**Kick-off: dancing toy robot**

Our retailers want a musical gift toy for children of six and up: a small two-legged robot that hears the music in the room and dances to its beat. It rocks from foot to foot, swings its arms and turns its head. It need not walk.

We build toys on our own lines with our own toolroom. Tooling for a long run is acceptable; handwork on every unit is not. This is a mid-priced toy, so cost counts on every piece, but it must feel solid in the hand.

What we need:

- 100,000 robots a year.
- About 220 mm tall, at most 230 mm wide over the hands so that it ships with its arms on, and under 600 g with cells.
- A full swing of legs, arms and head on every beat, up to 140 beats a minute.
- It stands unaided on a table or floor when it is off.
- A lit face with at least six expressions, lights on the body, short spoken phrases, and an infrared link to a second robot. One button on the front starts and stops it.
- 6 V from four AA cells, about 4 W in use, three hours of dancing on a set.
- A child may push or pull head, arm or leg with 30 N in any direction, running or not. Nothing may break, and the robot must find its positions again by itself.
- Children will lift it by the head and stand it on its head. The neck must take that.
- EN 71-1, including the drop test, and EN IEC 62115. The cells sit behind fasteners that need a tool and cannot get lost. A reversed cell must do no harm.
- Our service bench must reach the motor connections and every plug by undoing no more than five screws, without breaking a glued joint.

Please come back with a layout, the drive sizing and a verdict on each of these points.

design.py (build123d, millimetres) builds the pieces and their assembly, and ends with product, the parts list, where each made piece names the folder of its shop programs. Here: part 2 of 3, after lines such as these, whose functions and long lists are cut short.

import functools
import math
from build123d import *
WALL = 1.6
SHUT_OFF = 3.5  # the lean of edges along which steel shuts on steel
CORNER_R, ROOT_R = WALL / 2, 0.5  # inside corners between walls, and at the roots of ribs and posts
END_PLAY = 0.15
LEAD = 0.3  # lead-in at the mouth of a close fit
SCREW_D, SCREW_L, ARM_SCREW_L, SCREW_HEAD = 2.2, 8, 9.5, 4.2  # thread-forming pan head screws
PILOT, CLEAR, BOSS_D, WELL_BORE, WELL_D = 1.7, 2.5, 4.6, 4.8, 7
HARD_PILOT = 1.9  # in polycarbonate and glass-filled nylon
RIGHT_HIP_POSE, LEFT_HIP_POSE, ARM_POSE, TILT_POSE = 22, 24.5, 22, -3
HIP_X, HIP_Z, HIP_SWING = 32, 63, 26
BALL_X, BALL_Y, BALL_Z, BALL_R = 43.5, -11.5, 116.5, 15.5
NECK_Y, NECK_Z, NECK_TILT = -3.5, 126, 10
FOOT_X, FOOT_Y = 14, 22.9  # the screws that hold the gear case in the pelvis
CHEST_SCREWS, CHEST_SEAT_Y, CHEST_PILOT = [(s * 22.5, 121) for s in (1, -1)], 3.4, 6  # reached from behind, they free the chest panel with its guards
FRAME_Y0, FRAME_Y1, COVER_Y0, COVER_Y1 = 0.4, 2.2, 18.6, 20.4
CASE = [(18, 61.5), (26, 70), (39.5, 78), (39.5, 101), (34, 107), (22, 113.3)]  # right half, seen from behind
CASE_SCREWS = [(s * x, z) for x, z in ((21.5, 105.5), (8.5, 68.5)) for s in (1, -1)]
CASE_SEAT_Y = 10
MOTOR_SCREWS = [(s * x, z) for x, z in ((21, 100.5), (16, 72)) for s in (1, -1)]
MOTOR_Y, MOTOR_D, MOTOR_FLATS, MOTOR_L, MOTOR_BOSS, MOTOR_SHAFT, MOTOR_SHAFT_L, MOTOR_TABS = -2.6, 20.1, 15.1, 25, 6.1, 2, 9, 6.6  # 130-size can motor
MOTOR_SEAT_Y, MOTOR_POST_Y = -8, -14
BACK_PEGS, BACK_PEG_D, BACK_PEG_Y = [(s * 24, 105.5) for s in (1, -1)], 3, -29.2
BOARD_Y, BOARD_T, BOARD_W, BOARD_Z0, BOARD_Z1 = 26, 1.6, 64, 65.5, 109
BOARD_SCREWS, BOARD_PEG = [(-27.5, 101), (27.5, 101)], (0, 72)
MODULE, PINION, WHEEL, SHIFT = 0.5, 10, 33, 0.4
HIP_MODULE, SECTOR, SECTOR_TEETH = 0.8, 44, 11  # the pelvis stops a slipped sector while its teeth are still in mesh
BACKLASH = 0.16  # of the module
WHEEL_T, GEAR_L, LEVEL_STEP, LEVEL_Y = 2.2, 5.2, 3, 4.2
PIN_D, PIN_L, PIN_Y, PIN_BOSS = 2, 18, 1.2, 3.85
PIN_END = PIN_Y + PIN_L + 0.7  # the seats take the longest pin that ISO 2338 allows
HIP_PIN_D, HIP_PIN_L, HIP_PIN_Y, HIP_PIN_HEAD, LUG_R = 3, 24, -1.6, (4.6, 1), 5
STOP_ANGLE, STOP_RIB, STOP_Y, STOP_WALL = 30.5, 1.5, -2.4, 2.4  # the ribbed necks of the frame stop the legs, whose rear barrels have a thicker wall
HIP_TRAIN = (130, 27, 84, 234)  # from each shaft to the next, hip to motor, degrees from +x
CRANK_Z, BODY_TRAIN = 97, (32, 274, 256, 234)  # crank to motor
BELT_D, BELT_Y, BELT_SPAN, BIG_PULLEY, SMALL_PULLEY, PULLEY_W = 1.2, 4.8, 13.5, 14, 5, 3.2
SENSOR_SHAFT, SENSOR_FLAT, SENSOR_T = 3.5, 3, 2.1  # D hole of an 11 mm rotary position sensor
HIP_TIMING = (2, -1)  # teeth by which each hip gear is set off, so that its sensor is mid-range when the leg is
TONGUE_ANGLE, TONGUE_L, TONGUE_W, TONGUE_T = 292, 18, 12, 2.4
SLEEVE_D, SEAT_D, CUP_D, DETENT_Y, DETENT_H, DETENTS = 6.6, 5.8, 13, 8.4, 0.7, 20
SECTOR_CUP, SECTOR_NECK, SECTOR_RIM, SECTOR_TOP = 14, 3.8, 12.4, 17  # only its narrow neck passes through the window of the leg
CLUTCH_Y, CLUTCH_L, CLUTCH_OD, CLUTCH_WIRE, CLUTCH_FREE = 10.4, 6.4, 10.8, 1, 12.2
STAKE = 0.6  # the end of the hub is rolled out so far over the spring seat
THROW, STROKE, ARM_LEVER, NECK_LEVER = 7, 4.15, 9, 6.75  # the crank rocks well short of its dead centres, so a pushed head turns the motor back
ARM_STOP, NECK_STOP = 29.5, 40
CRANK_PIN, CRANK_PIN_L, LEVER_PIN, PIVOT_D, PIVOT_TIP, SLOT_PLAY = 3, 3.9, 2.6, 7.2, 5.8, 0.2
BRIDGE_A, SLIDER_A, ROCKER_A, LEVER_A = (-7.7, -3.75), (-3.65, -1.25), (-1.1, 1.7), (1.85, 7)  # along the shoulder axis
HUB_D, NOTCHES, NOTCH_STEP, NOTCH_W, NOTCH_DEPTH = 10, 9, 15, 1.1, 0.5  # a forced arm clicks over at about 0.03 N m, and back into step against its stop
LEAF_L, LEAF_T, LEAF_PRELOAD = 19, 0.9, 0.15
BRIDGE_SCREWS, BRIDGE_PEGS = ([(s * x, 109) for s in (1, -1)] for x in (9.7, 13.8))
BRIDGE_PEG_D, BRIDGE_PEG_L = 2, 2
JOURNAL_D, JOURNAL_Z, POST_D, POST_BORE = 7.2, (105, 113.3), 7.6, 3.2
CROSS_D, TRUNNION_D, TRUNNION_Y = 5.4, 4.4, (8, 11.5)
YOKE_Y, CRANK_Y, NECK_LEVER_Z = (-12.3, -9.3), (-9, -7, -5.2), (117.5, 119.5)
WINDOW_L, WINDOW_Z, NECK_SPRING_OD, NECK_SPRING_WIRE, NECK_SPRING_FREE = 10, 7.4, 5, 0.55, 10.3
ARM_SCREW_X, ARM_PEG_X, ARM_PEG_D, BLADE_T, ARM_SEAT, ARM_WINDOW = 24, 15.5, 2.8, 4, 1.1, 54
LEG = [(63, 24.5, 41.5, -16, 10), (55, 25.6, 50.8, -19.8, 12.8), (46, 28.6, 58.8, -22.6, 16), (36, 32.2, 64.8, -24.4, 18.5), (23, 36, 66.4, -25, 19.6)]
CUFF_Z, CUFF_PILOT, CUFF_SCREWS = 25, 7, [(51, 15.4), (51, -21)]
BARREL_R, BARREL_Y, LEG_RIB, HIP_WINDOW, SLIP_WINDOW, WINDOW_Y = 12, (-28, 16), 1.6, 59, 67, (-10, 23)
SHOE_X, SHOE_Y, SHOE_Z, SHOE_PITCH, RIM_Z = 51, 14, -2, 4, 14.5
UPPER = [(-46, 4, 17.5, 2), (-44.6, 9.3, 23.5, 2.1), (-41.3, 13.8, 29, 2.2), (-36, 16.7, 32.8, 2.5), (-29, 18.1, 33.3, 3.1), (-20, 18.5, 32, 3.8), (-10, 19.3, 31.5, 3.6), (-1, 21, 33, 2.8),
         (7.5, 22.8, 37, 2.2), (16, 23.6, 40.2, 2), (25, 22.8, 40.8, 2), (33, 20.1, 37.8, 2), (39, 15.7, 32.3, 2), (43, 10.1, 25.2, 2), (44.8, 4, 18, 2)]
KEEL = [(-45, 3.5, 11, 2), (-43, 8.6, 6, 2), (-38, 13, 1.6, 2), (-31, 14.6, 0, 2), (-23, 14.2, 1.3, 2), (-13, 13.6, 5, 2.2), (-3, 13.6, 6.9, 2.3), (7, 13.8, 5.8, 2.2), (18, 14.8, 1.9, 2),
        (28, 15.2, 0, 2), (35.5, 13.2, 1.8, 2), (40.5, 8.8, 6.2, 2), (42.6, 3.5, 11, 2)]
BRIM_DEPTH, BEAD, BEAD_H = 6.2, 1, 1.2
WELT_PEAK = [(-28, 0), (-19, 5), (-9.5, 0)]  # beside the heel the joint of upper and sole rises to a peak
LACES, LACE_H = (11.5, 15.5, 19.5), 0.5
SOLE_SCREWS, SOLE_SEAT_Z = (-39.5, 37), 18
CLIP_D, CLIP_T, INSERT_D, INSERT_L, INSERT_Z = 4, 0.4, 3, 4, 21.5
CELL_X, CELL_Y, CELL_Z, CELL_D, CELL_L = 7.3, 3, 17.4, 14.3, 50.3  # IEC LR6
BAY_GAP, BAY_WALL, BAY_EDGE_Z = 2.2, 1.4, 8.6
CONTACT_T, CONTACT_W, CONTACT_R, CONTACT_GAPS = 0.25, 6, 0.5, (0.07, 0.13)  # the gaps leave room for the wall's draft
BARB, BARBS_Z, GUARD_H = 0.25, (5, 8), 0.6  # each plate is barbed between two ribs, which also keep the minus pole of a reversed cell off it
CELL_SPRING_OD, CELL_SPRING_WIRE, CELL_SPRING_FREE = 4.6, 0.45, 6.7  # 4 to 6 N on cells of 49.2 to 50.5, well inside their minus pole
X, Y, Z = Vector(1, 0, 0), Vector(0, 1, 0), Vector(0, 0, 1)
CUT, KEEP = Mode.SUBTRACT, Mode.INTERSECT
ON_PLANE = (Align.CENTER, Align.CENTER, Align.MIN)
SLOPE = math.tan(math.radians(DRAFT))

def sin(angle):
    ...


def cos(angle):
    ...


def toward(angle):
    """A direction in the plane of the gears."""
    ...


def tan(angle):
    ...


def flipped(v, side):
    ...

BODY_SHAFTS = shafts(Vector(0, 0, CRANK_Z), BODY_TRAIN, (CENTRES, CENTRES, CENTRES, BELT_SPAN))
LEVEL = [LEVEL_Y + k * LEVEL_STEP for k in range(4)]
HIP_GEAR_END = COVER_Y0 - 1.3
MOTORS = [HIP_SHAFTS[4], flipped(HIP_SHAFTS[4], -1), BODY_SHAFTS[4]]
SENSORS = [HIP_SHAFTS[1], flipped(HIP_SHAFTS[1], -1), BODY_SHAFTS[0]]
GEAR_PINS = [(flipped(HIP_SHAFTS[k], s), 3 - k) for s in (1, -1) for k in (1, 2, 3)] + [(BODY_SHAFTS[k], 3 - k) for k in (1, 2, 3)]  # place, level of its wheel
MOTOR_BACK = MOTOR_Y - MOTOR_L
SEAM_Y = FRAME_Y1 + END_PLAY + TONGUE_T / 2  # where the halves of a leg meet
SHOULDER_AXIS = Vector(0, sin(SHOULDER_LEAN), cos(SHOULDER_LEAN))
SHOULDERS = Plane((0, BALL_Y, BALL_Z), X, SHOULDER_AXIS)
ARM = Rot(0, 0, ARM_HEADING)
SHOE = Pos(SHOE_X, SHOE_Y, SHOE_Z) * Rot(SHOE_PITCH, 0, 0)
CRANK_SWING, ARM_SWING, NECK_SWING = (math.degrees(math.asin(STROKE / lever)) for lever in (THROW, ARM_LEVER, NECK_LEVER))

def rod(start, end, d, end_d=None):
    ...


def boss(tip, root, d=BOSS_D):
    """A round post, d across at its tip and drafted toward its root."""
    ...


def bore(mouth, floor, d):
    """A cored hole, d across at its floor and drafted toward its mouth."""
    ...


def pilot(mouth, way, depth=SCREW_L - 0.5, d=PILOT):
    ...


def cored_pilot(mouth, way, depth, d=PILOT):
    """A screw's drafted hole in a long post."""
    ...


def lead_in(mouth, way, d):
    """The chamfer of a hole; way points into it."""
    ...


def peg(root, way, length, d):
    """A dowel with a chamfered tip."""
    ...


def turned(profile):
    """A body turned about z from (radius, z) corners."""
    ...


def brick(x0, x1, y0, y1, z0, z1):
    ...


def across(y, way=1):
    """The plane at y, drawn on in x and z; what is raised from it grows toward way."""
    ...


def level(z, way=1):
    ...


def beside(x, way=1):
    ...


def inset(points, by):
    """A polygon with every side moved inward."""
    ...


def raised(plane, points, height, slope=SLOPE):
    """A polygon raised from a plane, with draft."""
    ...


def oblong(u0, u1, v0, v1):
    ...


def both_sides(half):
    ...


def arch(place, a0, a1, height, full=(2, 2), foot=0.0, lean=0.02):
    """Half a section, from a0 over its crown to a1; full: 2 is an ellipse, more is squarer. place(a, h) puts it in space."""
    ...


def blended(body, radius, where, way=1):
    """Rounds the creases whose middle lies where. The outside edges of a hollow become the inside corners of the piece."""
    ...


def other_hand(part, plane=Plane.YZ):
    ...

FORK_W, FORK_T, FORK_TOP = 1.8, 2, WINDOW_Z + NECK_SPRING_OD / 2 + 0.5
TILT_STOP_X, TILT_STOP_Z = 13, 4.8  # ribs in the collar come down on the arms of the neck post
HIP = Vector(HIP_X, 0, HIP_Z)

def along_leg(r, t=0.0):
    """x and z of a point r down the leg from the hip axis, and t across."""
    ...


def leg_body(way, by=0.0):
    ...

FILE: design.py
def barrel(way, by=0.0):
    """The hip barrel with its domed end, from the seam outward."""
    length = abs(BARREL_Y[way > 0] - SEAM_Y)
    r, step, start = BARREL_R + by, length - 4.5, -0.5 if by else 0
    slope = 0.02
    cap = r - slope * length - 0.3 * (not by)
    with BuildPart() as drum:
        with BuildSketch(Plane((HIP_X, SEAM_Y, HIP_Z), toward(HIP_TRAIN[0]), toward(HIP_TRAIN[0]).cross(Y * way))):
            with BuildLine():
                steps = [] if by else [(r - slope * step, step), (cap + 4.5 * slope, step)]
                Polyline((0, length + cap), (0, start), (r, start), *steps, (cap, length))
                RadiusArc((cap, length), (0, length + cap), -cap)
            make_face()
        revolve(axis=Axis(HIP, Y))
    return drum.part.solid()


def cuff_z(y):
    """The leg's lower end, drafted for the core."""
    return CUFF_Z - 0.012 * abs(y - SEAM_Y)


def above_cuff(by=0.0):
    return raised(beside(0), [(y, cuff_z(y) - by) for y in (SEAM_Y - 60, SEAM_Y, SEAM_Y + 60)] + [(SEAM_Y + 60, 90), (SEAM_Y - 60, 90)], 100, 0)


def hip_window(way):  # hidden in the pelvis
    """For the lugs, the sector and the wires. Its rear edges stop the leg; in front it is wider, so that the clutch can slip through the leg's whole range."""
    def fan(y, start, end, narrower):
        angles = [HIP_TRAIN[0] + a for a in (start, (start + end) / 2, end)]
        corners = inset([(HIP_X, HIP_Z)] + [(HIP_X + 25 * cos(a), HIP_Z + 25 * sin(a)) for a in angles], narrower)
        return Wire.make_polygon([(x, y, z) for x, z in corners])

    side = lambda y, half, square: fan(y, -half, half, 0.04 + way * (y - square) * tan(SHUT_OFF))  # the edges lean, and lie on a radius at square
    front = [side(y, SLIP_WINDOW, SECTOR_TOP - 1) for y in (SEAM_Y - 1, SECTOR_TOP + 0.8)] + [fan(WINDOW_Y[1], 4 - HIP_WINDOW, HIP_WINDOW - 4, 0.2)]
    rear = [side(y, HIP_WINDOW, FRAME_Y0) for y in (SEAM_Y + 1, STOP_Y - 0.45)] + [fan(WINDOW_Y[0], 10, HIP_WINDOW, 0.7)]
    return Solid.make_loft(front if way > 0 else rear, ruled=True)


def leg_half(way):
    wall = across(SEAM_Y - way, way)
    ribs = [raised(wall, [along_leg(r0, -9), along_leg(r0, 7), along_leg(r1, 7), along_leg(r1, -9)], 33, -0.009) for r0, r1 in ((11.4, 11.4 + LEG_RIB), (TONGUE_L, TONGUE_L + LEG_RIB))]
    x, y = CUFF_SCREWS[way < 0]
    post = raised(across(y - way * 2.1, way), oblong(x - 2.1, x + 2.1, CUFF_Z - 4, CUFF_Z + 8), 8, -0.02)
    pegs = [(63.3, 29), (36.8, 29)]  # each on a pad that runs into the wall
    stems = [raised(wall, oblong(u - s * 1.9, u + s * 5, z - 1.8, z + 1.8), 30, -0.009) for (u, z), s in zip(pegs, (1, -1))]
    stems = [stem.fillet(1.6, stem.edges().filter_by(lambda edge: edge.length > 29)) for stem in stems]
    hollow = barrel(way, -WALL) if way > 0 else barrel(way, -STOP_WALL).fuse(drilling(HIP, FRAME_Y1, SEAM_Y + 0.5, 2 * (BARREL_R - WALL)))
    from_hip = lambda p: math.hypot(p.X - HIP_X, p.Z - HIP_Z)
    room = blended(hollow.fuse(leg_body(way, -WALL)).cut(*ribs, post, *stems), ROOT_R, lambda p: from_hip(p) > BARREL_R - 1 and way * (p.Y - SEAM_Y) > 0 and p.Z > CUFF_Z)
    with BuildPart() as leg:
        add(blended((leg_body(way) & above_cuff()).fuse(barrel(way)), ROOT_R, lambda p: p.Z < HIP_Z - 2 and p.X > HIP_X - BARREL_R / 2 and p.Y > LEG[3][3] + 2, -1))
        add(room, mode=CUT)
        add(hip_window(way), mode=CUT)
        down = lambda r: HIP + toward(TONGUE_ANGLE) * r + Y * SEAM_Y
        add(rod(down(10), down(TONGUE_L - 1), BOSS_D + 0.15), mode=CUT)
        add(rod(down(TONGUE_L - 1), down(TONGUE_L + 3), CLEAR - 0.1), mode=CUT)
        half = TONGUE_W / 2 + 0.05
        add(raised(across(SEAM_Y - way, way), [along_leg(10.6, -half), along_leg(10.6, half), along_leg(14, half), along_leg(14, -half)], 1 + TONGUE_T / 2 + 0.05, 0), mode=CUT)
        add(pilot((x, y, CUFF_Z), Z, CUFF_PILOT), mode=CUT)
        add([rod((x, SEAM_Y + 0.2, z), (x, SEAM_Y - (2 if way > 0 else 2.6), z), 1.8 if way > 0 else 1.9) for x, z in pegs], mode=Mode.ADD if way > 0 else CUT)
    return leg.part


def make_right_leg_front():
    return leg_half(1)


def make_right_leg_rear():
    return leg_half(-1)


def make_left_leg_front():
    return other_hand(leg_half(1))


def make_left_leg_rear():
    return other_hand(leg_half(-1))


# Shoes, about the middle of the footprint

def last(rows, by=0.0, foot=0.0):
    """The shoe's body above or below its rim, grown by a wall or a bead."""
    sections = []
    for k, (y, half, z, full) in enumerate(rows):
        a, b = rows[max(k - 1, 0)], rows[min(k + 1, len(rows) - 1)]
        height = z - RIM_Z
        plan, side = Vector(a[1] - b[1], b[0] - a[0]).normalized(), Vector(abs(a[2] - RIM_Z) - abs(b[2] - RIM_Z), b[0] - a[0]).normalized()
        ahead = by * (1 if k == len(rows) - 1 else -1 if k == 0 else (plan.X + side.X) / 2)
        wider, higher = ((by - ahead * n.X) / n.Y for n in (plan, side))
        sections.append(arch(lambda a, h, y=y + ahead: Vector(a, y, RIM_Z + math.copysign(1, height) * h), -half - wider, half + wider, abs(height) + higher, (full, full), foot, 0.03))
    return Solid.make_loft(sections)


def footprint(by, z, height, flare=0.0):
    """The rim of the shoe as a prism."""
    half = [(w, y) for y, w, _, _ in UPPER]
    outline = lambda more, h: Wire([Edge.make_spline([(x, y, h) for x, y in inset(half + [(-w, y) for w, y in half[::-1]], -more)], periodic=True)])
    if flare:
        return Solid.make_loft([outline(by, z), outline(by + flare * height, z + height)], ruled=True)
    return Solid.extrude(Face(outline(by, z)), Z * height)


def welt(low, high):
    """All that lies between two heights over the joint of upper and sole."""
    line = [(-60, 0), *WELT_PEAK, (60, 0)]
    return raised(beside(-40), [(y, RIM_Z + h + low) for y, h in line] + [(y, RIM_Z + h + high) for y, h in line[::-1]], 80, 0)


def welt_peak():
    return raised(beside(-40), [(y, RIM_Z + h) for y, h in WELT_PEAK], 80, 0)


def cuff_recess(by):
    """Where the leg stands in the shoe."""
    _, x0, x1, y0, y1 = LEG[-1]
    y0, y1 = y0 - SHOE_Y + 1.4 - by, y1 - SHOE_Y + 2.2 + by
    middle, half = SEAM_Y - SHOE_Y, (x1 - x0) / 2 + 0.7 + by

    def outline(z, more, full):
        points = []
        for angle in range(0, 360, 15):
            r = (abs(cos(angle)) ** full + abs(sin(angle)) ** full) ** (-1 / full)
            points.append(((half + more) * cos(angle) * r, middle + ((y1 - middle if sin(angle) > 0 else middle - y0) + more * 0.3) * sin(angle) * r, z))
        return Wire([Edge.make_spline(points, periodic=True, parameters=list(range(25)))])

    recess = Solid.make_loft([outline(20, -0.4, 4), outline(45, 2.2, 6)], ruled=True) & SHOE.inverse() * above_cuff(by)
    return blended(recess, ROOT_R + by, lambda p: p.Z < 35)


BAY_Y = [CELL_Y + s * (CELL_L / 2 + BAY_GAP) for s in (1, -1)]  # inner faces of the bay's end walls
SHOE_WIRE, PLUG_WAY = (7.2, -29.6), (8.2, 6.2)  # a JST XH or EH plug passes
CONTACT_FACE, CONTACT_TOP = CONTACT_GAPS[1] + CONTACT_T, CELL_Z + CELL_SPRING_OD / 2 + 0.4


def contact_ribs():
    """Beside each plate, and over each spring, which the cell would else push off its seat."""
    ribs = []
    for y, s in zip(BAY_Y, (1, -1)):
        for x in (CELL_X, -CELL_X):
            edges = [x + side * (CONTACT_W / 2 - 0.02) for side in (1, -1)]
            ribs += [raised(level(RIM_Z - 3), oblong(edge, edge + side * 0.9, y + s * 0.9, y - s * (CONTACT_FACE + GUARD_H)), 34, -0.009) for edge, side in zip(edges, (1, -1))]
        ribs.append(raised(level(CONTACT_TOP + 0.05), oblong(-s * CELL_X - 0.5, -s * CELL_X + 0.5, y + s * 0.9, y - s * 2.6), 24, -0.009))
    return ribs


def make_shoe_upper():
    walls = [raised(level(BAY_EDGE_Z), oblong(-30, 30, y, y + s * BAY_WALL), 40, -0.009) for y, s in zip(BAY_Y, (1, -1))]
    well, seat = CLIP_D / 2 + 0.25, INSERT_D / 2 - 0.02  # the clip lies in the well; the insert is pressed home hot
    hollow = turned([(0, SOLE_SEAT_Z), (well, SOLE_SEAT_Z), (well - 0.04, INSERT_Z), (seat, INSERT_Z), (seat, INSERT_Z + INSERT_L), (seat - 0.2, 45), (0, 45)])
    posts = [boss((0, y, SOLE_SEAT_Z), (0, y, 45), WELL_D - 0.4) for y in SOLE_SCREWS]
    cradle = raised(level(CELL_Z + 3), oblong(-30, 30, 19.5, 20.6), 25, -0.009).cut(*(rod((s * CELL_X, 0, CELL_Z), (s * CELL_X, 40, CELL_Z), CELL_D + 0.5) for s in (1, -1)))
    over_rim = lambda p: p.Z > RIM_Z + 3
    room = blended(last(UPPER, -WALL, -0.5).cut(cuff_recess(WALL)), CORNER_R, over_rim)
    rooms = [blended(part, BAY_WALL / 2, over_rim) for part in room.cut(*walls, *posts, cradle).solids()]
    outer = last(UPPER)
    skin = last(UPPER, LACE_H, 1)
    with BuildPart() as shoe:
        add(outer)
        add(footprint(BEAD, RIM_Z - 1, 10) & welt(0, BEAD_H))
        add([skin & raised(level(30), [(-13, y - 2.4), (0, y - 0.9), (13, y - 2.4), (13, y - 0.6), (0, y + 0.9), (-13, y - 0.6)], 14) for y in LACES])
        add(cuff_recess(0), mode=CUT)
        add(rooms, mode=CUT)
        add([room & Pos(0, y, 0) * hollow for y in SOLE_SCREWS], mode=CUT)
        add(welt_peak().cut(footprint(-WALL - 0.5, RIM_Z - 1, 10, 0.012)), mode=CUT)
        add([wall & raised(level(BAY_EDGE_Z), oblong(-CELL_X - 3, CELL_X + 3, -50, 50), RIM_Z + 1 - BAY_EDGE_Z, -SLOPE) for wall in walls])
        for x, y in CUFF_SCREWS:
            at = (SHOE.inverse() * Pos(x, y, cuff_z(y) - WALL / 2)).position
            add(rod((0, at.Y, at.Z - 2), (0, at.Y, at.Z + 2), CLEAR + 0.1), mode=CUT)
        add([rib & last(UPPER, -WALL / 2, -4).cut(cuff_recess(WALL / 2)) for rib in contact_ribs()])
        with BuildSketch(Plane.XY.offset(26)):
            with Locations(SHOE_WIRE):
                RectangleRounded(*PLUG_WAY, 1)
        extrude(amount=5, mode=CUT)
    return shoe.part


def make_sole():
    brim = [(y, half, RIM_Z - BRIM_DEPTH * min(1, 0.3 + half / 20), 2) for y, half, _, _ in UPPER]
    wells = [boss((0, y, RIM_Z + 1), (0, y, -1), WELL_D) for y in SOLE_SCREWS]
    rests = [raised(level(CELL_Z - 4, -1), oblong(-13, 13, y - 0.55, y + 0.55), 14, -0.009).cut(*(rod((s * CELL_X, -40, CELL_Z), (s * CELL_X, 40, CELL_Z), CELL_D + 0.3) for s in (1, -1))) for y in (-16, 20)]
    room = last(brim, -WALL, -0.5).fuse(last(KEEL, -WALL, -0.6)).cut(*wells, *rests)
    with BuildPart() as sole:
        add(last(brim))
        add(last(KEEL, 0, 0.5))
        add((footprint(BEAD, RIM_Z - 2, 10) & welt(-BEAD_H, 0)).fuse(footprint(0.12, RIM_Z - 1, 10, 0.012) & welt_peak()))
        add(room, mode=CUT)
        add(footprint(0.1 - WALL, RIM_Z, 10, 0.012), mode=CUT)
        for y in SOLE_SCREWS:
            add(boss((0, y, SOLE_SEAT_Z), (0, y, RIM_Z - 1), WELL_D - 0.1))
            add(bore((0, y, -1), (0, y, SOLE_SEAT_Z - WALL), WELL_BORE - 0.2), mode=CUT)
            add(rod((0, y, RIM_Z), (0, y, SOLE_SEAT_Z + 1), CLEAR), mode=CUT)
    return sole.part



def flank(module, teeth, shift):
    """Root, base and tip radius of an involute tooth, and its half angle at any radius."""
    pitch = module * teeth / 2
    base, root, tip = pitch * cos(20), pitch - module * (1.25 - shift), pitch + module * min(1 + shift, 1.3)
    involute = lambda a: math.tan(a) - a
    thick = math.pi / 2 + 2 * shift * sin(20) / cos(20) - BACKLASH / 2
    return root, base, tip, lambda r: math.degrees(thick / teeth + involute(math.radians(20)) - involute(math.acos(min(1, base / r))))


def toothed(module, teeth, shift, count=None, hub=None):
    """The outline of a gear with a tooth on +x; of a sector, if count is given."""
    root, base, tip, half = flank(module, teeth, shift)
    at = lambda r, angle: Vector(r * cos(angle), r * sin(angle))
    low, step = max(root, base), 360 / teeth
    middles = [step * (k - (count - 1) / 2) for k in range(count)] if count else [step * k for k in range(teeth)]
    edges = []
    for a in middles:
        for s in (-1, 1):
            edges.append(Edge.make_three_point_arc(*(at(r, a + s * half(r)) for r in (low, 0.6 * low + 0.4 * tip, tip))))
            if low > root:
                edges.append(Edge.make_line(at(root, a + s * half(low)), at(low, a + s * half(low))))
        edges.append(Edge.make_line(at(tip, a - half(tip)), at(tip, a + half(tip))))
        if not count or a != middles[-1]:
            edges.append(Edge.make_three_point_arc(*(at(root, a + b) for b in (half(low), step / 2, step - half(low)))))
    if count:
        end = middles[-1] + half(low)
        edges += [Edge.make_line(at(root, s * end), at(hub, s * end)) for s in (1, -1)] + [Edge.make_line(at(hub, end), at(hub, -end))]
    return Face(Wire(edges))


def teeth_between(z0, z1, module=MODULE, teeth=PINION):
    return Solid.extrude(Pos(0, 0, z0) * toothed(module, teeth, SHIFT if teeth == PINION else -SHIFT), Z * (z1 - z0))


def axial_hole(d, z0, z1, blind=False):
    """A bore with a lead-in at its open ends."""
    r = d / 2
    far = [(r, z1), (0, z1)] if blind else [(r, z1 - LEAD), (r + LEAD, z1), (0, z1)]
    return turned([(0, z0), (r + LEAD, z0), (r, z0 + LEAD), *far])


RUN = 0.08  # play of a gear on its pin
SENSOR_Y = BOARD_Y + BOARD_T
STUB_D, STUB_END, JOURNAL_END = 3.9, SENSOR_Y + SENSOR_T + 0.8, COVER_Y1 + 0.3


def sensor_stub(y0, origin):
    """The journal in the gear cover and, beyond it, the flatted shaft that turns a sensor."""
    shaft = turned([(0, y0), (STUB_D / 2 + 0.01 * (JOURNAL_END - y0), y0), (STUB_D / 2, JOURNAL_END), (SENSOR_SHAFT / 2 + 0.05, JOURNAL_END), (SENSOR_SHAFT / 2 - 0.05, STUB_END - 0.3),
                    (SENSOR_SHAFT / 2 - 0.35, STUB_END), (0, STUB_END)])
    flat = raised(level(SENSOR_Y - 0.6), oblong(SENSOR_FLAT - SENSOR_SHAFT / 2 - 0.02, 5, -3, 3), 5, -0.01)
    return Pos(0, 0, -origin) * shaft.cut(flat)


PINION_Y = MOTOR_Y + MOTOR_SHAFT_L - 3.8


def make_motor_pinion():
    """Pressed on flush with the end of the shaft, once the motor sits in the frame."""
    length = MOTOR_Y + MOTOR_SHAFT_L - PINION_Y
    with BuildPart() as pinion:
        add(teeth_between(0, length))
        add(axial_hole(MOTOR_SHAFT - 0.06, 0, length), mode=CUT)
    return pinion.part


def make_compound_gear():
    with BuildPart() as gear:
        add(teeth_between(0, WHEEL_T, teeth=WHEEL))
        add(teeth_between(WHEEL_T, GEAR_L))
        add(axial_hole(PIN_D + RUN, 0, GEAR_L), mode=CUT)
    return gear.part


def make_hip_gear():
    with BuildPart() as gear:
        add(teeth_between(0, WHEEL_T, teeth=WHEEL))
        add(teeth_between(WHEEL_T, HIP_GEAR_END - LEVEL[2], HIP_MODULE))
        add(sensor_stub(HIP_GEAR_END, LEVEL[2]))
        add(axial_hole(PIN_D + RUN, 0, PIN_END - LEVEL[2], blind=True), mode=CUT)
    return gear.part


def pulley(d):
    """z = 0 is the middle of the belt, which lies on the floor of the groove."""
    floor, rim, w = (d - BELT_D) / 2, d / 2 + 0.5, PULLEY_W / 2
    return turned([(0, -w), (rim, -w), (rim, -0.8), (floor + 0.3, -0.62), (floor, -0.3), (floor, 0.3), (floor + 0.3, 0.62), (rim, 0.8), (rim, w), (0, w)])


def make_motor_pulley():
    with BuildPart() as wheel:
        add(pulley(SMALL_PULLEY))
        add(axial_hole(MOTOR_SHAFT - 0.06, -PULLEY_W / 2, PULLEY_W / 2), mode=CUT)
    return wheel.part


def make_pulley_gear():
    top = LEVEL[0] + GEAR_L - BELT_Y
    with BuildPart() as gear:
        add(pulley(BIG_PULLEY))
        add(teeth_between(PULLEY_W / 2, top))
        add(axial_hole(PIN_D + RUN, -PULLEY_W / 2, top), mode=CUT)
    return gear.part


CRANK_SHAFT, CRANK_FLAT = 3.7, 2.9
CRANK_RIM, CRANK_RIM_D, TOOTH_ROOT_R = 0.4, 12.4, 0.25  # a twisted head bears on these teeth: they stand on a wider rim and have round roots


def make_crank_gear():
    y0, r = LEVEL[3], CRANK_SHAFT / 2
    neck, end = CRANK_Y[2] - y0, CRANK_Y[0] + 0.2 - y0
    root = flank(MODULE, WHEEL, -SHIFT)[0]
    with BuildPart() as gear:
        with BuildSketch(Plane.XY.offset(-CRANK_RIM)):
            add(toothed(MODULE, WHEEL, -SHIFT))
            fillet(vertices().filter_by(lambda v: math.hypot(v.X, v.Y) < root + 0.01), TOOTH_ROOT_R)
        extrude(amount=CRANK_RIM + WHEEL_T)
        add(rod((0, 0, 0), (0, 0, -CRANK_RIM), CRANK_RIM_D, CRANK_RIM_D + CRANK_RIM), mode=CUT)
        add(sensor_stub(y0 + WHEEL_T, y0))
        add(turned([(0, 0), (r + 0.2, 0), (r + 0.04, neck), (r, end + 0.3), (r - 0.3, end), (0, end)]))
        add(raised(level(neck, -1), oblong(r - CRANK_FLAT - 0.04, -3, -3, 3), 6, -0.009), mode=CUT)
    return gear.part


def make_crank():
    """z = 0 is its rear face; the pin stands on +x."""
    web, hub = (y - CRANK_Y[0] for y in CRANK_Y[1:])
    with BuildPart() as crank:
        with BuildSketch():
            with BuildLine():
                CenterArc((0, 0), 3.5, 0, 360)
                CenterArc((THROW, 0), 2.1, 0, 360)
            make_hull()
        extrude(amount=web)
        add(boss((0, 0, hub), (0, 0, web), 6.6))
        add(Pos(THROW, 0, 0) * turned([(0, 0), (CRANK_PIN / 2, 0), (CRANK_PIN / 2 - 0.04, 0.4 - CRANK_PIN_L), (CRANK_PIN / 2 - 0.4, -CRANK_PIN_L), (0, -CRANK_PIN_L)]))
        with BuildSketch():
            Circle(CRANK_SHAFT / 2 - 0.01)
            with Locations((CRANK_SHAFT / 2 - CRANK_FLAT + 0.01, 0)):
                Rectangle(2, 4, align=(Align.MAX, Align.CENTER), mode=CUT)
        extrude(amount=hub, mode=CUT)
    return crank.part


# Hip clutch: the sector drives the hub through sprung detents. z is the torso's y.

def detents(r0, r1, height):
    """V teeth with flanks of about 42 degrees, side by side round the hub's face."""
    half = lambda h: 180 / DETENTS * (DETENT_H - h) / (DETENT_H + 0.05)
    section = lambda r: Wire.make_polygon([(r, s * r * tan(half(h)), DETENT_Y + h) for s, h in ((-1, 0), (-1, height), (1, height), (1, 0))])
    tooth = Solid.make_loft([section(r0), section(r1)], ruled=True)
    return [Rot(0, 0, 360 * k / DETENTS) * tooth for k in range(DETENTS)]


def make_hip_hub(staked=True):
    """Its tongue, which plugs into the leg, points along +x. It is moulded with a lip, which is staked over the spring seat."""
    y0, y1, y2, y3 = SEAM_Y - TONGUE_T / 2, SEAM_Y + TONGUE_T / 2, CLUTCH_Y + CLUTCH_L, COVER_Y0 - END_PLAY
    r, cup, half = SLEEVE_D / 2, CUP_D / 2, TONGUE_W / 2
    seat = SEAT_D / 2
    end = [(seat, y3 - STAKE), (seat + STAKE, y3)] if staked else [(seat, y3 + 0.3), (seat - 0.75, y3 + 0.3), (seat - 0.75, y3)]
    nose = [(0, y0 - 1), (12, y0 - 1), (14, y0 + 1), (14, y1 - 1), (12, y1 + 1), (0, y1 + 1)]
    with BuildPart() as hub:
        add(turned([(0, y0), (cup, y0), (cup - 0.1, DETENT_Y), (r, DETENT_Y), (r - 0.009 * (y2 - DETENT_Y), y2), (seat, y2), *end, (0, y3)]))
        add(raised(level(y0), [(2, -half), (12.8, -half), (13.6, 0.8 - half), (13.6, half - 0.8), (12.8, half), (2, half)], TONGUE_T, 0) & raised(across(-7), nose, 14, 0))
        add(peg((cup - 0.4, 0, SEAM_Y), X, TONGUE_L - cup + 0.4, BOSS_D))
        add(detents(r + 0.7, cup - 0.25, DETENT_H - 0.1))
        add(turned([(r - 0.3, y0), (cup - 1.5, y0), (cup - 1.6, DETENT_Y - 1.6), (r - 0.2, DETENT_Y - 1.6)]), mode=CUT)
        add([rod((0, 0, y0), (0, 0, y3), HIP_PIN_D + RUN), lead_in((0, 0, y0), Z, HIP_PIN_D + RUN)], mode=CUT)
        add(pilot((TONGUE_L, 0, SEAM_Y), -X), mode=CUT)
    return hub.part


def make_hip_sector():
    """The middle tooth points along +x. It slides on a long bore, with the spring round it."""
    face, tube, r, neck = DETENT_Y + 0.07, CLUTCH_Y + CLUTCH_L - 0.9, SLEEVE_D / 2 + 0.05, SECTOR_NECK / 2
    rim = Solid.extrude(Pos(0, 0, LEVEL[3]) * toothed(HIP_MODULE, SECTOR, -SHIFT, SECTOR_TEETH, SECTOR_RIM - 1), Z * (SECTOR_TOP - LEVEL[3]))
    arm = [(5, -3.6), (9.2, -neck), (SECTOR_RIM + 1, -neck), (SECTOR_RIM + 1, neck), (9.2, neck), (5, 3.6)]
    groove = [(r + 0.92, CLUTCH_Y), (CLUTCH_OD / 2 + 0.2, CLUTCH_Y), (CLUTCH_OD / 2 + 0.3, SECTOR_TOP), (0, SECTOR_TOP), (0, tube), (r + 0.85, tube)]
    with BuildPart() as sector:
        add(rim)
        add(rod((0, 0, 0), (0, 0, SECTOR_TOP), 2 * SECTOR_RIM), mode=CUT)
        add(raised(level(SECTOR_TOP, -1), arm, SECTOR_TOP - LEVEL[3]))
        add(boss((0, 0, face), (0, 0, SECTOR_TOP), SECTOR_CUP - 0.2))
        add(turned(groove), mode=CUT)
        add(rod((0, 0, DETENT_Y), (0, 0, tube), 2 * r, 2 * (r - 0.009 * (tube - DETENT_Y))), mode=CUT)
        add(detents(r - 0.4, SECTOR_CUP / 2 + 0.3, DETENT_H - 0.03), mode=CUT)
    return sector.part


def make_spring_seat():
    height = COVER_Y0 - END_PLAY - CLUTCH_Y - CLUTCH_L
    with BuildPart() as seat:
        Cylinder(CLUTCH_OD / 2 + 0.1, height, align=ON_PLANE)
        add(rod((0, 0, 0), (0, 0, height), SEAT_D + 0.06), mode=CUT)
        add(rod((0, 0, height - STAKE), (0, 0, height), SEAT_D, SEAT_D + 2 * STAKE), mode=CUT)
    return seat.part


def make_hip_pin():
    """Knurled under its head, where it grips the gear frame."""
    r, (head, thick) = HIP_PIN_D / 2, HIP_PIN_HEAD
    with BuildPart() as pin:
        add(turned([(0, -thick), (head / 2, -thick), (head / 2, 0), (r, 0), (r, HIP_PIN_L - 0.3), (r - 0.3, HIP_PIN_L), (0, HIP_PIN_L)]))
    return pin.part


def coil(outer, wire, length):
    with BuildPart() as spring:
        Cylinder(outer / 2, length, align=ON_PLANE)
        Cylinder(outer / 2 - wire, length, align=ON_PLANE, mode=CUT)
    return spring.part


def make_clutch_spring():
    return coil(CLUTCH_OD, CLUTCH_WIRE, CLUTCH_L)


NECK_SPRING_L = WINDOW_L - (WINDOW_Z + NECK_SPRING_OD / 2) * abs(sin(TILT_POSE))


def make_neck_spring():
    return coil(NECK_SPRING_OD, NECK_SPRING_WIRE, NECK_SPRING_L)


# Gear case, with the robot upright

def spot(place, y):
    x, z = (place.X, place.Z) if isinstance(place, Vector) else place
    return Vector(x, y, z)


def post(place, tip, root, d=BOSS_D):
    return boss(spot(place, tip), spot(place, root), d)


def drilling(place, y0, y1, d):
    return rod(spot(place, y0), spot(place, y1), d)


HIPS = [HIP, flipped(HIP, -1)]
MOTOR_FLAT_WAYS = [X, X, Z]
FRAME_PLATE = both_sides(CASE)

def neck_edge(angle):
    """One side of a lug's neck, along and across it. It flares along a radius, so that the edge of the leg's window meets it squarely."""
    waist = BARREL_R - STOP_WALL - 0.3
    return [(0, waist * sin(angle) - 0.1), (waist * cos(angle), waist * sin(angle)), (15 * cos(angle), 15 * sin(angle))]


def on_necks(corners):
    way, side = toward(HIP_TRAIN[0]), toward(HIP_TRAIN[0] + 90)
    return [[(p.X, p.Z) for p in (flipped(HIP + way * u + side * v, s) for u, v in corners)] for s in (1, -1)]


def hip_lugs(y0, y1, angle):
    """The eyes that reach into the hip barrels. The necks of the frame's pair stop the legs."""
    edge = neck_edge(angle)
    necks = on_necks(edge + [(u, -v) for u, v in edge[::-1]])
    return [raised(across(y0), neck, y1 - y0, 0) for neck in necks] + [drilling(hip, y0, y1, 2 * LUG_R) for hip in HIPS]


def stop_ribs():
    """Along both edges of each neck, where the leg meets it. They lean as the edges of its window do."""
    edge = neck_edge(STOP_ANGLE)
    rib = edge + [(u + STOP_RIB * lean, v - STOP_RIB) for (u, v), lean in zip(edge[::-1], (0.6, 0.3, 0))]
    return [raised(across(FRAME_Y0, -1), corners, FRAME_Y0 - STOP_Y, tan(SHUT_OFF)) for s in (1, -1) for corners in on_necks([(u, s * v) for u, v in rib])]


def gear_span(place, deck):
    """Where a gear begins and ends along its pin."""
    y0 = BELT_Y - PULLEY_W / 2 if place == BODY_SHAFTS[3] else LEVEL[deck]
    return y0, HIP_GEAR_END if place in SENSORS else LEVEL[deck] + GEAR_L


def make_gear_frame():
    (z0, z1), crank, depth = JOURNAL_Z, BODY_SHAFTS[0], COVER_Y0 - FRAME_Y0
    with BuildPart() as frame:
        add(raised(across(FRAME_Y0), FRAME_PLATE, depth))
        add([raised(across(FRAME_Y0), [(x + u, z + v) for u, v in both_sides([(5, -12), (3.2, 1.6), (1.6, 3.2)])], CHEST_SEAT_Y - FRAME_Y0, 0) for x, z in CHEST_SCREWS])
        add(raised(across(FRAME_Y1), inset(FRAME_PLATE, 1.5), depth, -SLOPE), mode=CUT)
        add([raised(across(FRAME_Y1), oblong(s * 12.6, s * 50, 50, 81.5), depth, -SLOPE) for s in (1, -1)], mode=CUT)
        add([drilling(hip, -1, 3, 2 * BARREL_R + 1.2) for hip in HIPS], mode=CUT)
        add(hip_lugs(FRAME_Y0, FRAME_Y1, STOP_ANGLE))
        add(stop_ribs())
        add([post(hip, HIP_PIN_Y, FRAME_Y0, 7) for hip in HIPS])
        add([post(place, gear_span(place, deck)[0] - END_PLAY, FRAME_Y1, PIN_BOSS) for place, deck in GEAR_PINS])
        add([post(place, CASE_SEAT_Y, FRAME_Y1) for place in CASE_SCREWS])
        add([post(place, MOTOR_POST_Y, FRAME_Y0) for place in MOTOR_SCREWS])
        add([post(place, NECK_Y, FRAME_Y0) for place in BRIDGE_SCREWS])
        add([post(place, NECK_Y, FRAME_Y0, 4).fuse(peg(spot(place, NECK_Y), -Y, BRIDGE_PEG_L, BRIDGE_PEG_D)) for place in BRIDGE_PEGS])
        add(post(crank, CRANK_Y[2] + END_PLAY, FRAME_Y0, 6.6))
        add(post(crank - toward(BODY_TRAIN[0]) * 4.6, LEVEL[3] - END_PLAY, FRAME_Y1, 2.6))  # the crank gear rests on it
        add(raised(across(NECK_Y), oblong(-5.8, 5.8, z0, z1 - 0.1), FRAME_Y0 - NECK_Y, -SLOPE))
        for motor, way in zip(MOTORS, MOTOR_FLAT_WAYS):
            add(post(motor, MOTOR_Y, FRAME_Y0, 10))
            for s in (1, -1):  # cheeks for the flats of the can
                corners = [motor + way * s * (MOTOR_FLATS / 2 + u) + way.cross(Y) * v for u, v in oblong(0.05, 1.45, -4.5, 4.5)]
                add(raised(across(FRAME_Y0, -1), [(p.X, p.Z) for p in corners], FRAME_Y0 - MOTOR_SEAT_Y, 0.01))
        for motor in MOTORS:
            add([bore(spot(motor, FRAME_Y1), spot(motor, MOTOR_Y), MOTOR_BOSS + 0.04), lead_in(spot(motor, MOTOR_Y), Y, MOTOR_BOSS + 0.04)], mode=CUT)
        for place, deck in GEAR_PINS:
            add([drilling(place, PIN_Y, LEVEL[0], PIN_D - 0.04), lead_in(spot(place, gear_span(place, deck)[0] - END_PLAY), -Y, PIN_D)], mode=CUT)
        add([bore(spot(place, COVER_Y0), spot(place, LEVEL[0]), PIN_D - 0.04) for place, deck in GEAR_PINS if deck], mode=CUT)
        for hip in HIPS:
            add([drilling(hip, -3, 3, HIP_PIN_D - 0.04), lead_in(spot(hip, HIP_PIN_Y), Y, HIP_PIN_D)], mode=CUT)
        add([drilling(place, FRAME_Y0, CHEST_SEAT_Y, CLEAR) for place in CHEST_SCREWS], mode=CUT)
        add([boss(spot(place, FRAME_Y1 - 0.5), spot(place, CASE_SEAT_Y), PILOT - 0.1) for place in CASE_SCREWS], mode=CUT)
        add([cored_pilot(spot(place, MOTOR_POST_Y), Y, FRAME_Y0 - MOTOR_POST_Y) for place in MOTOR_SCREWS], mode=CUT)
        add([cored_pilot(spot(place, NECK_Y), Y, FRAME_Y1 - NECK_Y) for place in BRIDGE_SCREWS], mode=CUT)
        add(bore(spot(crank, FRAME_Y1), spot(crank, CRANK_Y[2]), CRANK_SHAFT + 0.24), mode=CUT)
        add(rod((0, NECK_Y, z0 - 1), (0, NECK_Y, z1 + 1), JOURNAL_D + 0.2), mode=CUT)
    return frame.part


FOOT_PILOT = 7
# Stubs and sensors are fitted with their flats toward these pointers, and each sector with its neck in line with its lug
TIMING_MARKS = [90 + s * (HIP_TRAIN[0] - 90) + 180 + (0.5 - teeth) * 360 / PINION for s, teeth in zip((1, -1), HIP_TIMING)] + [270]


def make_gear_cover():
    foot, floor = CASE[0][1], CASE_SEAT_Y + WALL
    with BuildPart() as cover:
        add(raised(across(COVER_Y0), inset(FRAME_PLATE, 0.2), COVER_Y1 - COVER_Y0, 0))
        add([drilling(hip, COVER_Y0, COVER_Y1, 2 * BARREL_R + 1.2) for hip in HIPS], mode=CUT)
        add(hip_lugs(COVER_Y0, COVER_Y1, STOP_ANGLE - 4))
        add([post(hip, HIP_PIN_Y + HIP_PIN_L, COVER_Y1, 7) for hip in HIPS])
        add([post(place, gear_span(place, deck)[1] + END_PLAY, COVER_Y0, 6.4 if place in SENSORS else PIN_BOSS) for place, deck in GEAR_PINS])
        add(post(BODY_SHAFTS[0], LEVEL[3] + WHEEL_T + END_PLAY, COVER_Y0, 6.4))
        add([post(place, CASE_SEAT_Y - 1.2, COVER_Y0, WELL_D) for place in CASE_SCREWS])
        add([post(place, BOARD_Y, COVER_Y1) for place in (*BOARD_SCREWS, BOARD_PEG)])
        add(rod(spot(BOARD_PEG, BOARD_Y), spot(BOARD_PEG, SENSOR_Y + 1), CLEAR + 0.05, CLEAR - 0.2))
        add([raised(across(COVER_Y1), oblong(s * FOOT_X - 2.2, s * FOOT_X + 2.2, foot, foot + 8.2), FOOT_Y + 2.2 - COVER_Y1, 0.01) for s in (1, -1)])
        for place, deck in GEAR_PINS:  # blind seats keep the pins captive
            if place not in SENSORS:
                mouth = gear_span(place, deck)[1] + END_PLAY
                wide = PIN_D + RUN + 0.018 * (PIN_END - mouth)
                add(post(place, PIN_END + 1.2, COVER_Y1, PIN_BOSS))
                add([rod(spot(place, PIN_END), spot(place, mouth), PIN_D + RUN, wide), lead_in(spot(place, mouth), Y, wide)], mode=CUT)
        for place, mouth, angle in zip(SENSORS, (HIP_GEAR_END, HIP_GEAR_END, LEVEL[3] + WHEEL_T), TIMING_MARKS):
            add([bore(spot(place, LEVEL[3]), spot(place, COVER_Y1), STUB_D + 0.12), lead_in(spot(place, mouth + END_PLAY), Y, STUB_D + 0.2)], mode=CUT)
            mark = [place + toward(angle) * 2.8, *(place + toward(angle + s * 12) * 5.2 for s in (1, -1))]
            add(raised(across(COVER_Y1), [(p.X, p.Z) for p in mark], 0.5, 0))
        for hip in HIPS:
            add([drilling(hip, COVER_Y0, COVER_Y1 + 3, HIP_PIN_D + 0.1), lead_in(spot(hip, COVER_Y0), Y, HIP_PIN_D + 0.1)], mode=CUT)
        for place in CASE_SCREWS:
            add(bore(spot(place, COVER_Y1), spot(place, floor), WELL_BORE - 0.2), mode=CUT)
            add([bore(spot(place, 0), spot(place, CASE_SEAT_Y), BOSS_D + 0.22), lead_in(spot(place, CASE_SEAT_Y - 1.2), Y, BOSS_D + 0.25)], mode=CUT)
            add(drilling(place, 0, floor, CLEAR), mode=CUT)
        add([drilling(place, COVER_Y0, BOARD_Y, PILOT) for place in BOARD_SCREWS], mode=CUT)
        add(bore(spot(BOARD_PEG, COVER_Y0), spot(BOARD_PEG, BOARD_Y - 1), 1.9), mode=CUT)
        add([pilot((s * FOOT_X, FOOT_Y, foot), Z, FOOT_PILOT) for s in (1, -1)], mode=CUT)
    return cover.part


MOTOR_COVER = both_sides([(10, 62), (19.5, 68.5), (21.5, 74), (29.5, 77.5), (29.5, 98), (27.5, 109), (19, 109), (13.5, 103.5)])


def make_motor_cover():
    back = MOTOR_BACK - WALL
    with BuildPart() as cover:
        add(raised(across(back), MOTOR_COVER, WALL, 0))
        add([post(place, MOTOR_POST_Y + 1.2, MOTOR_BACK, WELL_D - 0.1) for place in MOTOR_SCREWS])
        add([drilling(place, back, back - 2.7, BACK_PEG_D) for place in BACK_PEGS])
        add([rod(spot(place, back - 2.7), spot(place, back - 4), BACK_PEG_D, BACK_PEG_D - 0.7) for place in BACK_PEGS])
        for place in MOTOR_SCREWS:
            add(bore(spot(place, back), spot(place, MOTOR_POST_Y - WALL), WELL_BORE - 0.3), mode=CUT)
            add(bore(spot(place, 0), spot(place, MOTOR_POST_Y), BOSS_D + 0.22), mode=CUT)
            add(drilling(place, back, 0, CLEAR), mode=CUT)
        for motor, way in zip(MOTORS, MOTOR_FLAT_WAYS):
            add(drilling(motor, back, MOTOR_BACK, MOTOR_BOSS + 0.1), mode=CUT)
            for s in (1, -1):  # the holes for its tags are open to the edge, so that the cover lifts off over the leads
                tag, out = motor + way.cross(Y) * s * MOTOR_TABS, -Z if way == Z else flipped(X, math.copysign(1, motor.X))
                slot = [tag + out * u + out.cross(Y) * v for u, v in oblong(0, 12, -0.8, 0.8)]
                add([drilling(tag, back, MOTOR_BACK, 3.2), raised(across(back), [(p.X, p.Z) for p in slot], WALL, 0)], mode=CUT)
    return cover.part


MAIN_BOARD = both_sides([(21.5, BOARD_Z0), (BOARD_W / 2, 77), (BOARD_W / 2, 104), (26, BOARD_Z1)])
BOARD_HOLE, SHAFT_HOLE = 2.7, 4.5
PLUGS = {"right cells": (16.4, 70.6), "left cells": (7.8, 70.6), "speaker": (-7.5, 70.4), "microphone": (-14.5, 70.4), "right hip": (28, 84), "left hip": (-28, 84), "crank": (28, 92.5),
         "face": (12, 105.6), "right hand": (21, 105.6), "left hand": (-21, 105.6)}  # x and z
FACE_PADS = (0, 16)  # its leads are soldered, as a plug here would lie behind the glued ear caps


def make_main_board():
    """Seen from the belly: its x is the torso's -x, its y the height."""
    with BuildPart() as board:
        with BuildSketch():
            Polygon(*MAIN_BOARD, align=None)
            with Locations(*BOARD_SCREWS, BOARD_PEG):
                Circle(BOARD_HOLE / 2, mode=CUT)
            with Locations(*[(-place.X, place.Z) for place in SENSORS]):
                Circle(SHAFT_HOLE / 2, mode=CUT)
        extrude(amount=BOARD_T)
    return board.part


# Shoulders and neck, with the robot upright

def slope(a, way=1):
    """A plane square to the shoulder axes, drawn on in x and in t, which runs forward and down."""
    return lambda x, t, h=0: SHOULDERS.from_local_coords((x, t, a + way * h))


def fall(y, z):
    return SHOULDERS.to_local_coords(Vector(0, y, z)).Y


BRIDGE_T, SLIDER_HALF, PIVOT_TOP = 3.2, 3.9, LEVER_A[1] + END_PLAY
YOKE_HALF, SPINE_T, SPINE_X, SPINE_DROP = 4.4, (-0.8, 1.6), (20, 27), 1.9  # the crank pushes far below the slider's bar, which a rib along its top keeps straight


def make_shoulder_bridge():
    """One beam runs from ball to ball. It flares where it leaves each ball: the edges of the ball's window meet it there, and stop the arm."""
    (a0, a1), (z0, z1), back, lip = BRIDGE_A, JOURNAL_Z, NECK_Y - BRIDGE_T, -SLIDER_HALF - 0.1
    side_view = lambda t, a: tuple(slope(a)(0, t))[1:]
    flare = lambda t: (BALL_X - abs(t) * cos(ARM_WINDOW - ARM_STOP) / sin(ARM_WINDOW - ARM_STOP), t)
    beam = [(14, -8.6), flare(-6.6), flare(-5.2), (BALL_X + 2.4, -5.2), (BALL_X + 5.2, -2.4), (BALL_X + 5.2, 2.4), (BALL_X + 2.4, 5.2), flare(5.2), flare(6.6), (14, 10.2), (14, 3), (12.4, 0.8), (11.2, -1.2)]
    gusset = [(NECK_Y, z1 - 0.1), (NECK_Y, z0 - 0.6), side_view(10.2, a0), side_view(-4, a0), side_view(-4, a1), side_view(5, a1), (back - 0.8, z1 - 0.1)]
    with BuildPart() as bridge:
        add(raised(across(NECK_Y, -1), oblong(-14, 14, z0, z1 - 0.1), BRIDGE_T, 0))
        add(rod((0, NECK_Y, z0), (0, NECK_Y, z1 - 0.1), JOURNAL_D + 3) & brick(-9, 9, NECK_Y - 9, NECK_Y - 1, 0, 200))
        add(raised(slope(a0), both_sides(beam), a1 - a0))
        for s in (1, -1):
            add(raised(beside(s * 12.6, s), gusset, 3.6, 0) & raised(slope(a0 - 1), oblong(s * 12.6, s * 16.2, -9, 16), 14, 0.012))
            add(raised(slope(a1), oblong(s * 17, s * 25, lip - 1.6, lip), 0.9, 0))  # the slider runs between this lip and the post
            add(rod(slope(PIVOT_TOP)(s * BALL_X, 0), slope(a1)(s * BALL_X, 0), PIVOT_TIP, PIVOT_D))
            add(cored_pilot(slope(PIVOT_TOP)(s * BALL_X, 0), -SHOULDER_AXIS, PIVOT_TOP - a0 - 2, HARD_PILOT), mode=CUT)
        add(rod((0, NECK_Y, z0 - 1), (0, NECK_Y, z1 + 1), JOURNAL_D + 0.2), mode=CUT)
        # A side core forms these holes from the front
        add([bore(spot(place, NECK_Y), spot(place, back), CLEAR) for place in BRIDGE_SCREWS], mode=CUT)
        add([bore(spot(place, NECK_Y), spot(place, NECK_Y - BRIDGE_PEG_L - 0.4), BRIDGE_PEG_D + 0.06) for place in BRIDGE_PEGS], mode=CUT)
    return bridge.part


def make_slider():
    """In the middle of its stroke. The crank runs in its yoke; its forks swing both arms, and its top slot turns the neck."""
    (a0, a1), (y0, y1), top = SLIDER_A, YOKE_Y, NECK_LEVER_Z[0] - 0.3
    guide, fork, crank = PIVOT_D / 2 + STROKE + 3 * SLOT_PLAY, (LEVER_PIN + SLOT_PLAY) / 2, (CRANK_PIN + SLOT_PLAY) / 2
    low, high = CRANK_Z - THROW - crank - 0.3, CRANK_Z - THROW * cos(CRANK_SWING) + crank + 0.8
    rail = -PIVOT_D / 2 - 0.1
    outline = [(BALL_X + x, t) for x, t in [(-guide - 2.6, -SLIDER_HALF), (0.4 - guide, -5.6), (-fork - 2.8, -7.2), (-fork - 1.7, -10), (-fork, -10), (-fork, -6.4), (fork, -6.4), (fork, -10), (fork + 1.7, -10),
                                            (fork + 2.8, -7), (guide - 2, -5.6), (guide - 2, rail), (2.2 - guide, rail), (-guide, rail + 2.2), (-guide, SLIDER_HALF)]]
    stem = [(y0, low - 4.6), (y1, low - 4.6), (y1, 112.6), (y1 + 1.6, 114.7), (y1 + 1.6, top), (y0 + 0.7, top), (y0 - 1.7, top - 2.7), (y0, 112)]
    spine = both_sides([(SPINE_X[1], CRANK_Z), (SPINE_X[1], top - SPINE_DROP), (SPINE_X[0], top)])
    with BuildPart() as slider:
        add(raised(slope(a0), both_sides(outline), a1 - a0, 0))
        add(raised(beside(-5), stem, 10, 0) & raised(slope(-26), oblong(-YOKE_HALF, YOKE_HALF, -9, 24), 32, 0.012))
        add(raised(slope(a1), oblong(-SPINE_X[1], SPINE_X[1], *SPINE_T), 4, 0.012) & raised(across(-20), spine, 20, 0))
        add(raised(slope(-26), oblong(0.06 - crank, crank - 0.06, fall(y0, high), fall(y1, low)), 16, -0.012), mode=CUT)
        add(raised(slope(-2), oblong(-fork, fork, -3, 8), 8, -0.012) & brick(-9, 9, -20, 0, top - 2.9, 130), mode=CUT)
    return slider.part


def make_rocker():
    """About the shoulder axis. Its pin runs in the slider's fork, and the tooth on its leaf lies in a notch of the lever's hub."""
    (a0, a1), r, end = ROCKER_A, HUB_D / 2, LEAF_L / 2
    leaf, apex, flank = r + 0.2, r - NOTCH_DEPTH - LEAF_PRELOAD, NOTCH_W / 2 / NOTCH_DEPTH
    tooth = both_sides([((leaf - apex) * flank, leaf), (0.15 * flank, apex + 0.15)])
    with BuildPart() as rocker:
        with BuildSketch(Plane.XY.offset(a0)):
            Polygon(*both_sides([(0.8, -ARM_LEVER - 1.9), (1.9, -ARM_LEVER - 0.8), (3.8, -5.6), (end + 0.9, -0.6), (end + 0.9, leaf + LEAF_T)]), align=None)
            Circle(r + 0.08, mode=CUT)
            Polygon(*both_sides([(r - 1, 1.6), (r + 1, 1.6), (end - 1.6, 0), (end, 0.4), (end, leaf)]), align=None, mode=CUT)
            fillet(vertices().filter_by(lambda v: abs(abs(v.X) - end) < 0.01), 0.5)
            Polygon(*tooth[::-1], align=None)
        extrude(amount=a1 - a0)
        add(peg((0, -ARM_LEVER, a0), -Z, a0 - SLIDER_A[0] - 0.1, LEVER_PIN))
    return rocker.part


BLADE_HOLES = ((ARM_PEG_X, ARM_PEG_D + 0.1), (ARM_SCREW_X, CLEAR))


def make_right_lever():
    """About the centre of the ball, in the arm's own directions. Its blade is clamped between the arm halves; the rocker sits on the notched foot of its hub."""
    (a0, a1), foot, r = LEVER_A, ROCKER_A[0], HUB_D / 2
    seat = ARM.inverse() * Plane((0, 0, 0), X, SHOULDER_AXIS).location
    blade = raised(across(-BLADE_T / 2), [(2, -5), (ARM_PEG_X + 3.5, -5), (ARM_SCREW_X + 1.5, -3), (ARM_SCREW_X + 3, -1.5), (ARM_SCREW_X + 3, 1.5), (ARM_SCREW_X + 1, 3.3), (2, 3.3)], BLADE_T, 0)
    gusset = [(2.6, -4), (10.4, 1.6), (10.4, 4.4), (8.2, 5.8), (0, 4.6)]
    notch = raised(level(foot), [(0, r - NOTCH_DEPTH), (NOTCH_W, r + NOTCH_DEPTH), (-NOTCH_W, r + NOTCH_DEPTH)], a0 - foot, 0)
    pivot = lambda a: PIVOT_TIP + (PIVOT_D - PIVOT_TIP) * (PIVOT_TOP - a) / (PIVOT_TOP - BRIDGE_A[1]) + 0.15
    with BuildPart() as lever:
        add(blade & seat * brick(-40, 40, -40, 40, a0, 40))
        add(seat * turned([(0, foot), (r - LEAD, foot), (r, foot + LEAD), (r, a0), (r + 0.8, a0), (r - 0.1, a1), (0, a1)]))
        add(seat * raised(level(a0), gusset, a1 - a0))
        add([seat * Rot(0, 0, NOTCH_STEP * (k - NOTCHES // 2)) * notch for k in range(NOTCHES)], mode=CUT)
        add(seat * rod((0, 0, foot), (0, 0, a1), pivot(foot), pivot(a1)), mode=CUT)
        add([rod((x, -BLADE_T, 0), (x, BLADE_T, 0), d) for x, d in BLADE_HOLES], mode=CUT)
    return lever.part


def make_left_lever():
    return other_hand(make_right_lever())


FORK_FOOT = WINDOW_Z - NECK_SPRING_OD / 2 - 0.3


WINGS_T, WINGS_X = 2.5, 8.1


def make_neck_post():
    """About the tilt axis. The wings under its journal hold it down, and meet the gear frame to stop its turn."""
    z0, z1, z2, z3 = (z - NECK_Z for z in (*JOURNAL_Z, *NECK_LEVER_Z))
    r, j, w, t, foot, room = POST_D / 2, JOURNAL_D / 2, WINDOW_L / 2, FORK_T / 2, z0 - END_PLAY - WINGS_T, FRAME_Y0 - NECK_Y
    prow = lambda x: (x, (room - x * sin(NECK_STOP)) / cos(NECK_STOP))
    wings = both_sides([(WINGS_X, 0.1 - r), prow(WINGS_X), prow(room * sin(NECK_STOP) + 0.3), (1.2, j - 0.05)])
    stop = lambda x: (x, (TILT_STOP_Z - x * sin(NECK_TILT)) / cos(NECK_TILT))
    arms = both_sides([(r - 0.8, -3.6), (TILT_STOP_X + 0.6, -0.4), stop(TILT_STOP_X + 0.6), stop(r - 0.8)])
    fork = both_sides([(w + FORK_W, 0), (w + FORK_W, FORK_TOP - 0.9), (w + 0.7, FORK_TOP), (w + 0.05, FORK_TOP), (w, FORK_FOOT)])
    sideways = lambda y0, y1, low, high, reach: [raised(beside(0, s), oblong(y0, y1, low, high), reach, 0.01) for s in (1, -1)]
    with BuildPart() as neck:
        add(turned([(0, foot), (j, foot), (j, z1), (r, z1), (r, 2.8), (0, 2.8)]))
        add([half & raised(level(foot), wings, WINGS_T, 0) for half in sideways(0.2 - r, r, foot - 1, z0, 9)])
        add(sideways(-1.8, 1.8, z1 - 0.03, z1 + 2, 5.4))  # thrust lugs
        add([half & raised(across(-3), arms, 6, 0) for half in sideways(-1.9, 1.9, -5, 6, 15)])
        add([half & raised(across(-2), fork, 4, 0) for half in sideways(-t, t, -1, FORK_TOP + 1, 8)])
        add(rod((0, -TRUNNION_Y[0], 0), (0, TRUNNION_Y[0], 0), CROSS_D))
        add([peg((0, 0, 0), Y * s, TRUNNION_Y[1], TRUNNION_D) for s in (1, -1)])
        add(raised(level(z2), [(-2.8, -1), (-1.7, -NECK_LEVER - 0.8), (0, -NECK_LEVER - 1.9), (1.7, -NECK_LEVER - 0.8), (2.8, -1)], z3 - z2, 0))
        add(peg((0, -NECK_LEVER, z2), -Z, 2.8, LEVER_PIN))
        add(bore((0, 0, foot), (0, 0, 1), POST_BORE - 0.2), mode=CUT)
    return neck.part


# Cell contact: a clip over the edge of a bay wall. x is its width, y points at the cell, z = 0 is the wall's edge.

CONTACT_EYE, CONTACT_EYE_Z, CONTACT_BACK = 1.5, 4.2, -BAY_WALL - CONTACT_GAPS[0] - CONTACT_T
CONTACT_RUNS = (6, BAY_WALL + sum(CONTACT_GAPS) - 2 * CONTACT_R, CONTACT_TOP - BAY_EDGE_Z)  # the flats before, between and after its two bends
CELL_SHIFT = BAY_GAP - CONTACT_FACE  # each cell is pressed toward its plus end
CELL_SPRING_L = 2 * CELL_SHIFT


def contact_relief():
    """What is cut off one edge of the plate, and leaves its barbs: x and z."""
    edge, top = CONTACT_W / 2, CONTACT_RUNS[2]
    barbs = [corner for z in BARBS_Z for corner in ((edge - BARB, z), (edge + BARB, z), (edge + BARB, z + 0.4), (edge - BARB, z + 2))]
    return [(edge + 1.5, 1), (edge + BARB, 1), (edge - BARB, 2), *barbs, (edge - BARB, top + 0.5), (edge + 1.5, top + 0.5)]


def make_cell_contact():
    (tag, _, plate), t, face = CONTACT_RUNS, CONTACT_T, CONTACT_FACE
    with BuildPart() as contact:
        with BuildSketch(Plane.YZ):
            Polygon((CONTACT_BACK, tag), (CONTACT_BACK, -CONTACT_R - t), (face, -CONTACT_R - t), (face, plate), (face - t, plate), (face - t, -CONTACT_R), (CONTACT_BACK + t, -CONTACT_R),
                    (CONTACT_BACK + t, tag), align=None)
            fillet(vertices().group_by(Axis.Y)[1], CONTACT_R)
            fillet(vertices().group_by(Axis.Y)[0], CONTACT_R + t)
        extrude(amount=CONTACT_W / 2, both=True)
        add(rod((0, -BAY_WALL - 1, CONTACT_EYE_Z), (0, -BAY_WALL / 2, CONTACT_EYE_Z), CONTACT_EYE), mode=CUT)  # solder eye
        add([raised(across(0), [(s * x, z) for x, z in contact_relief()], 1, 0) for s in (1, -1)], mode=CUT)
    return contact.part


def make_cell_spring():
    return coil(CELL_SPRING_OD, CELL_SPRING_WIRE, CELL_SPRING_L)



def make_screw(length=SCREW_L):
    with BuildPart() as screw:
        add(turned([(0, -length), (0.2, -length), (SCREW_D / 2, 1.76 - length), (SCREW_D / 2, 0), (SCREW_HEAD / 2, 0), (SCREW_HEAD / 2, 1.06), (1.4, 1.83), (0, 1.83)]))
        with BuildSketch(Plane.XY.offset(0.9)):
            Rectangle(2.2, 0.5)
            Rectangle(0.5, 2.2)
        extrude(amount=1, mode=CUT)
    return screw.part


def make_arm_screw():
    return make_screw(ARM_SCREW_L)
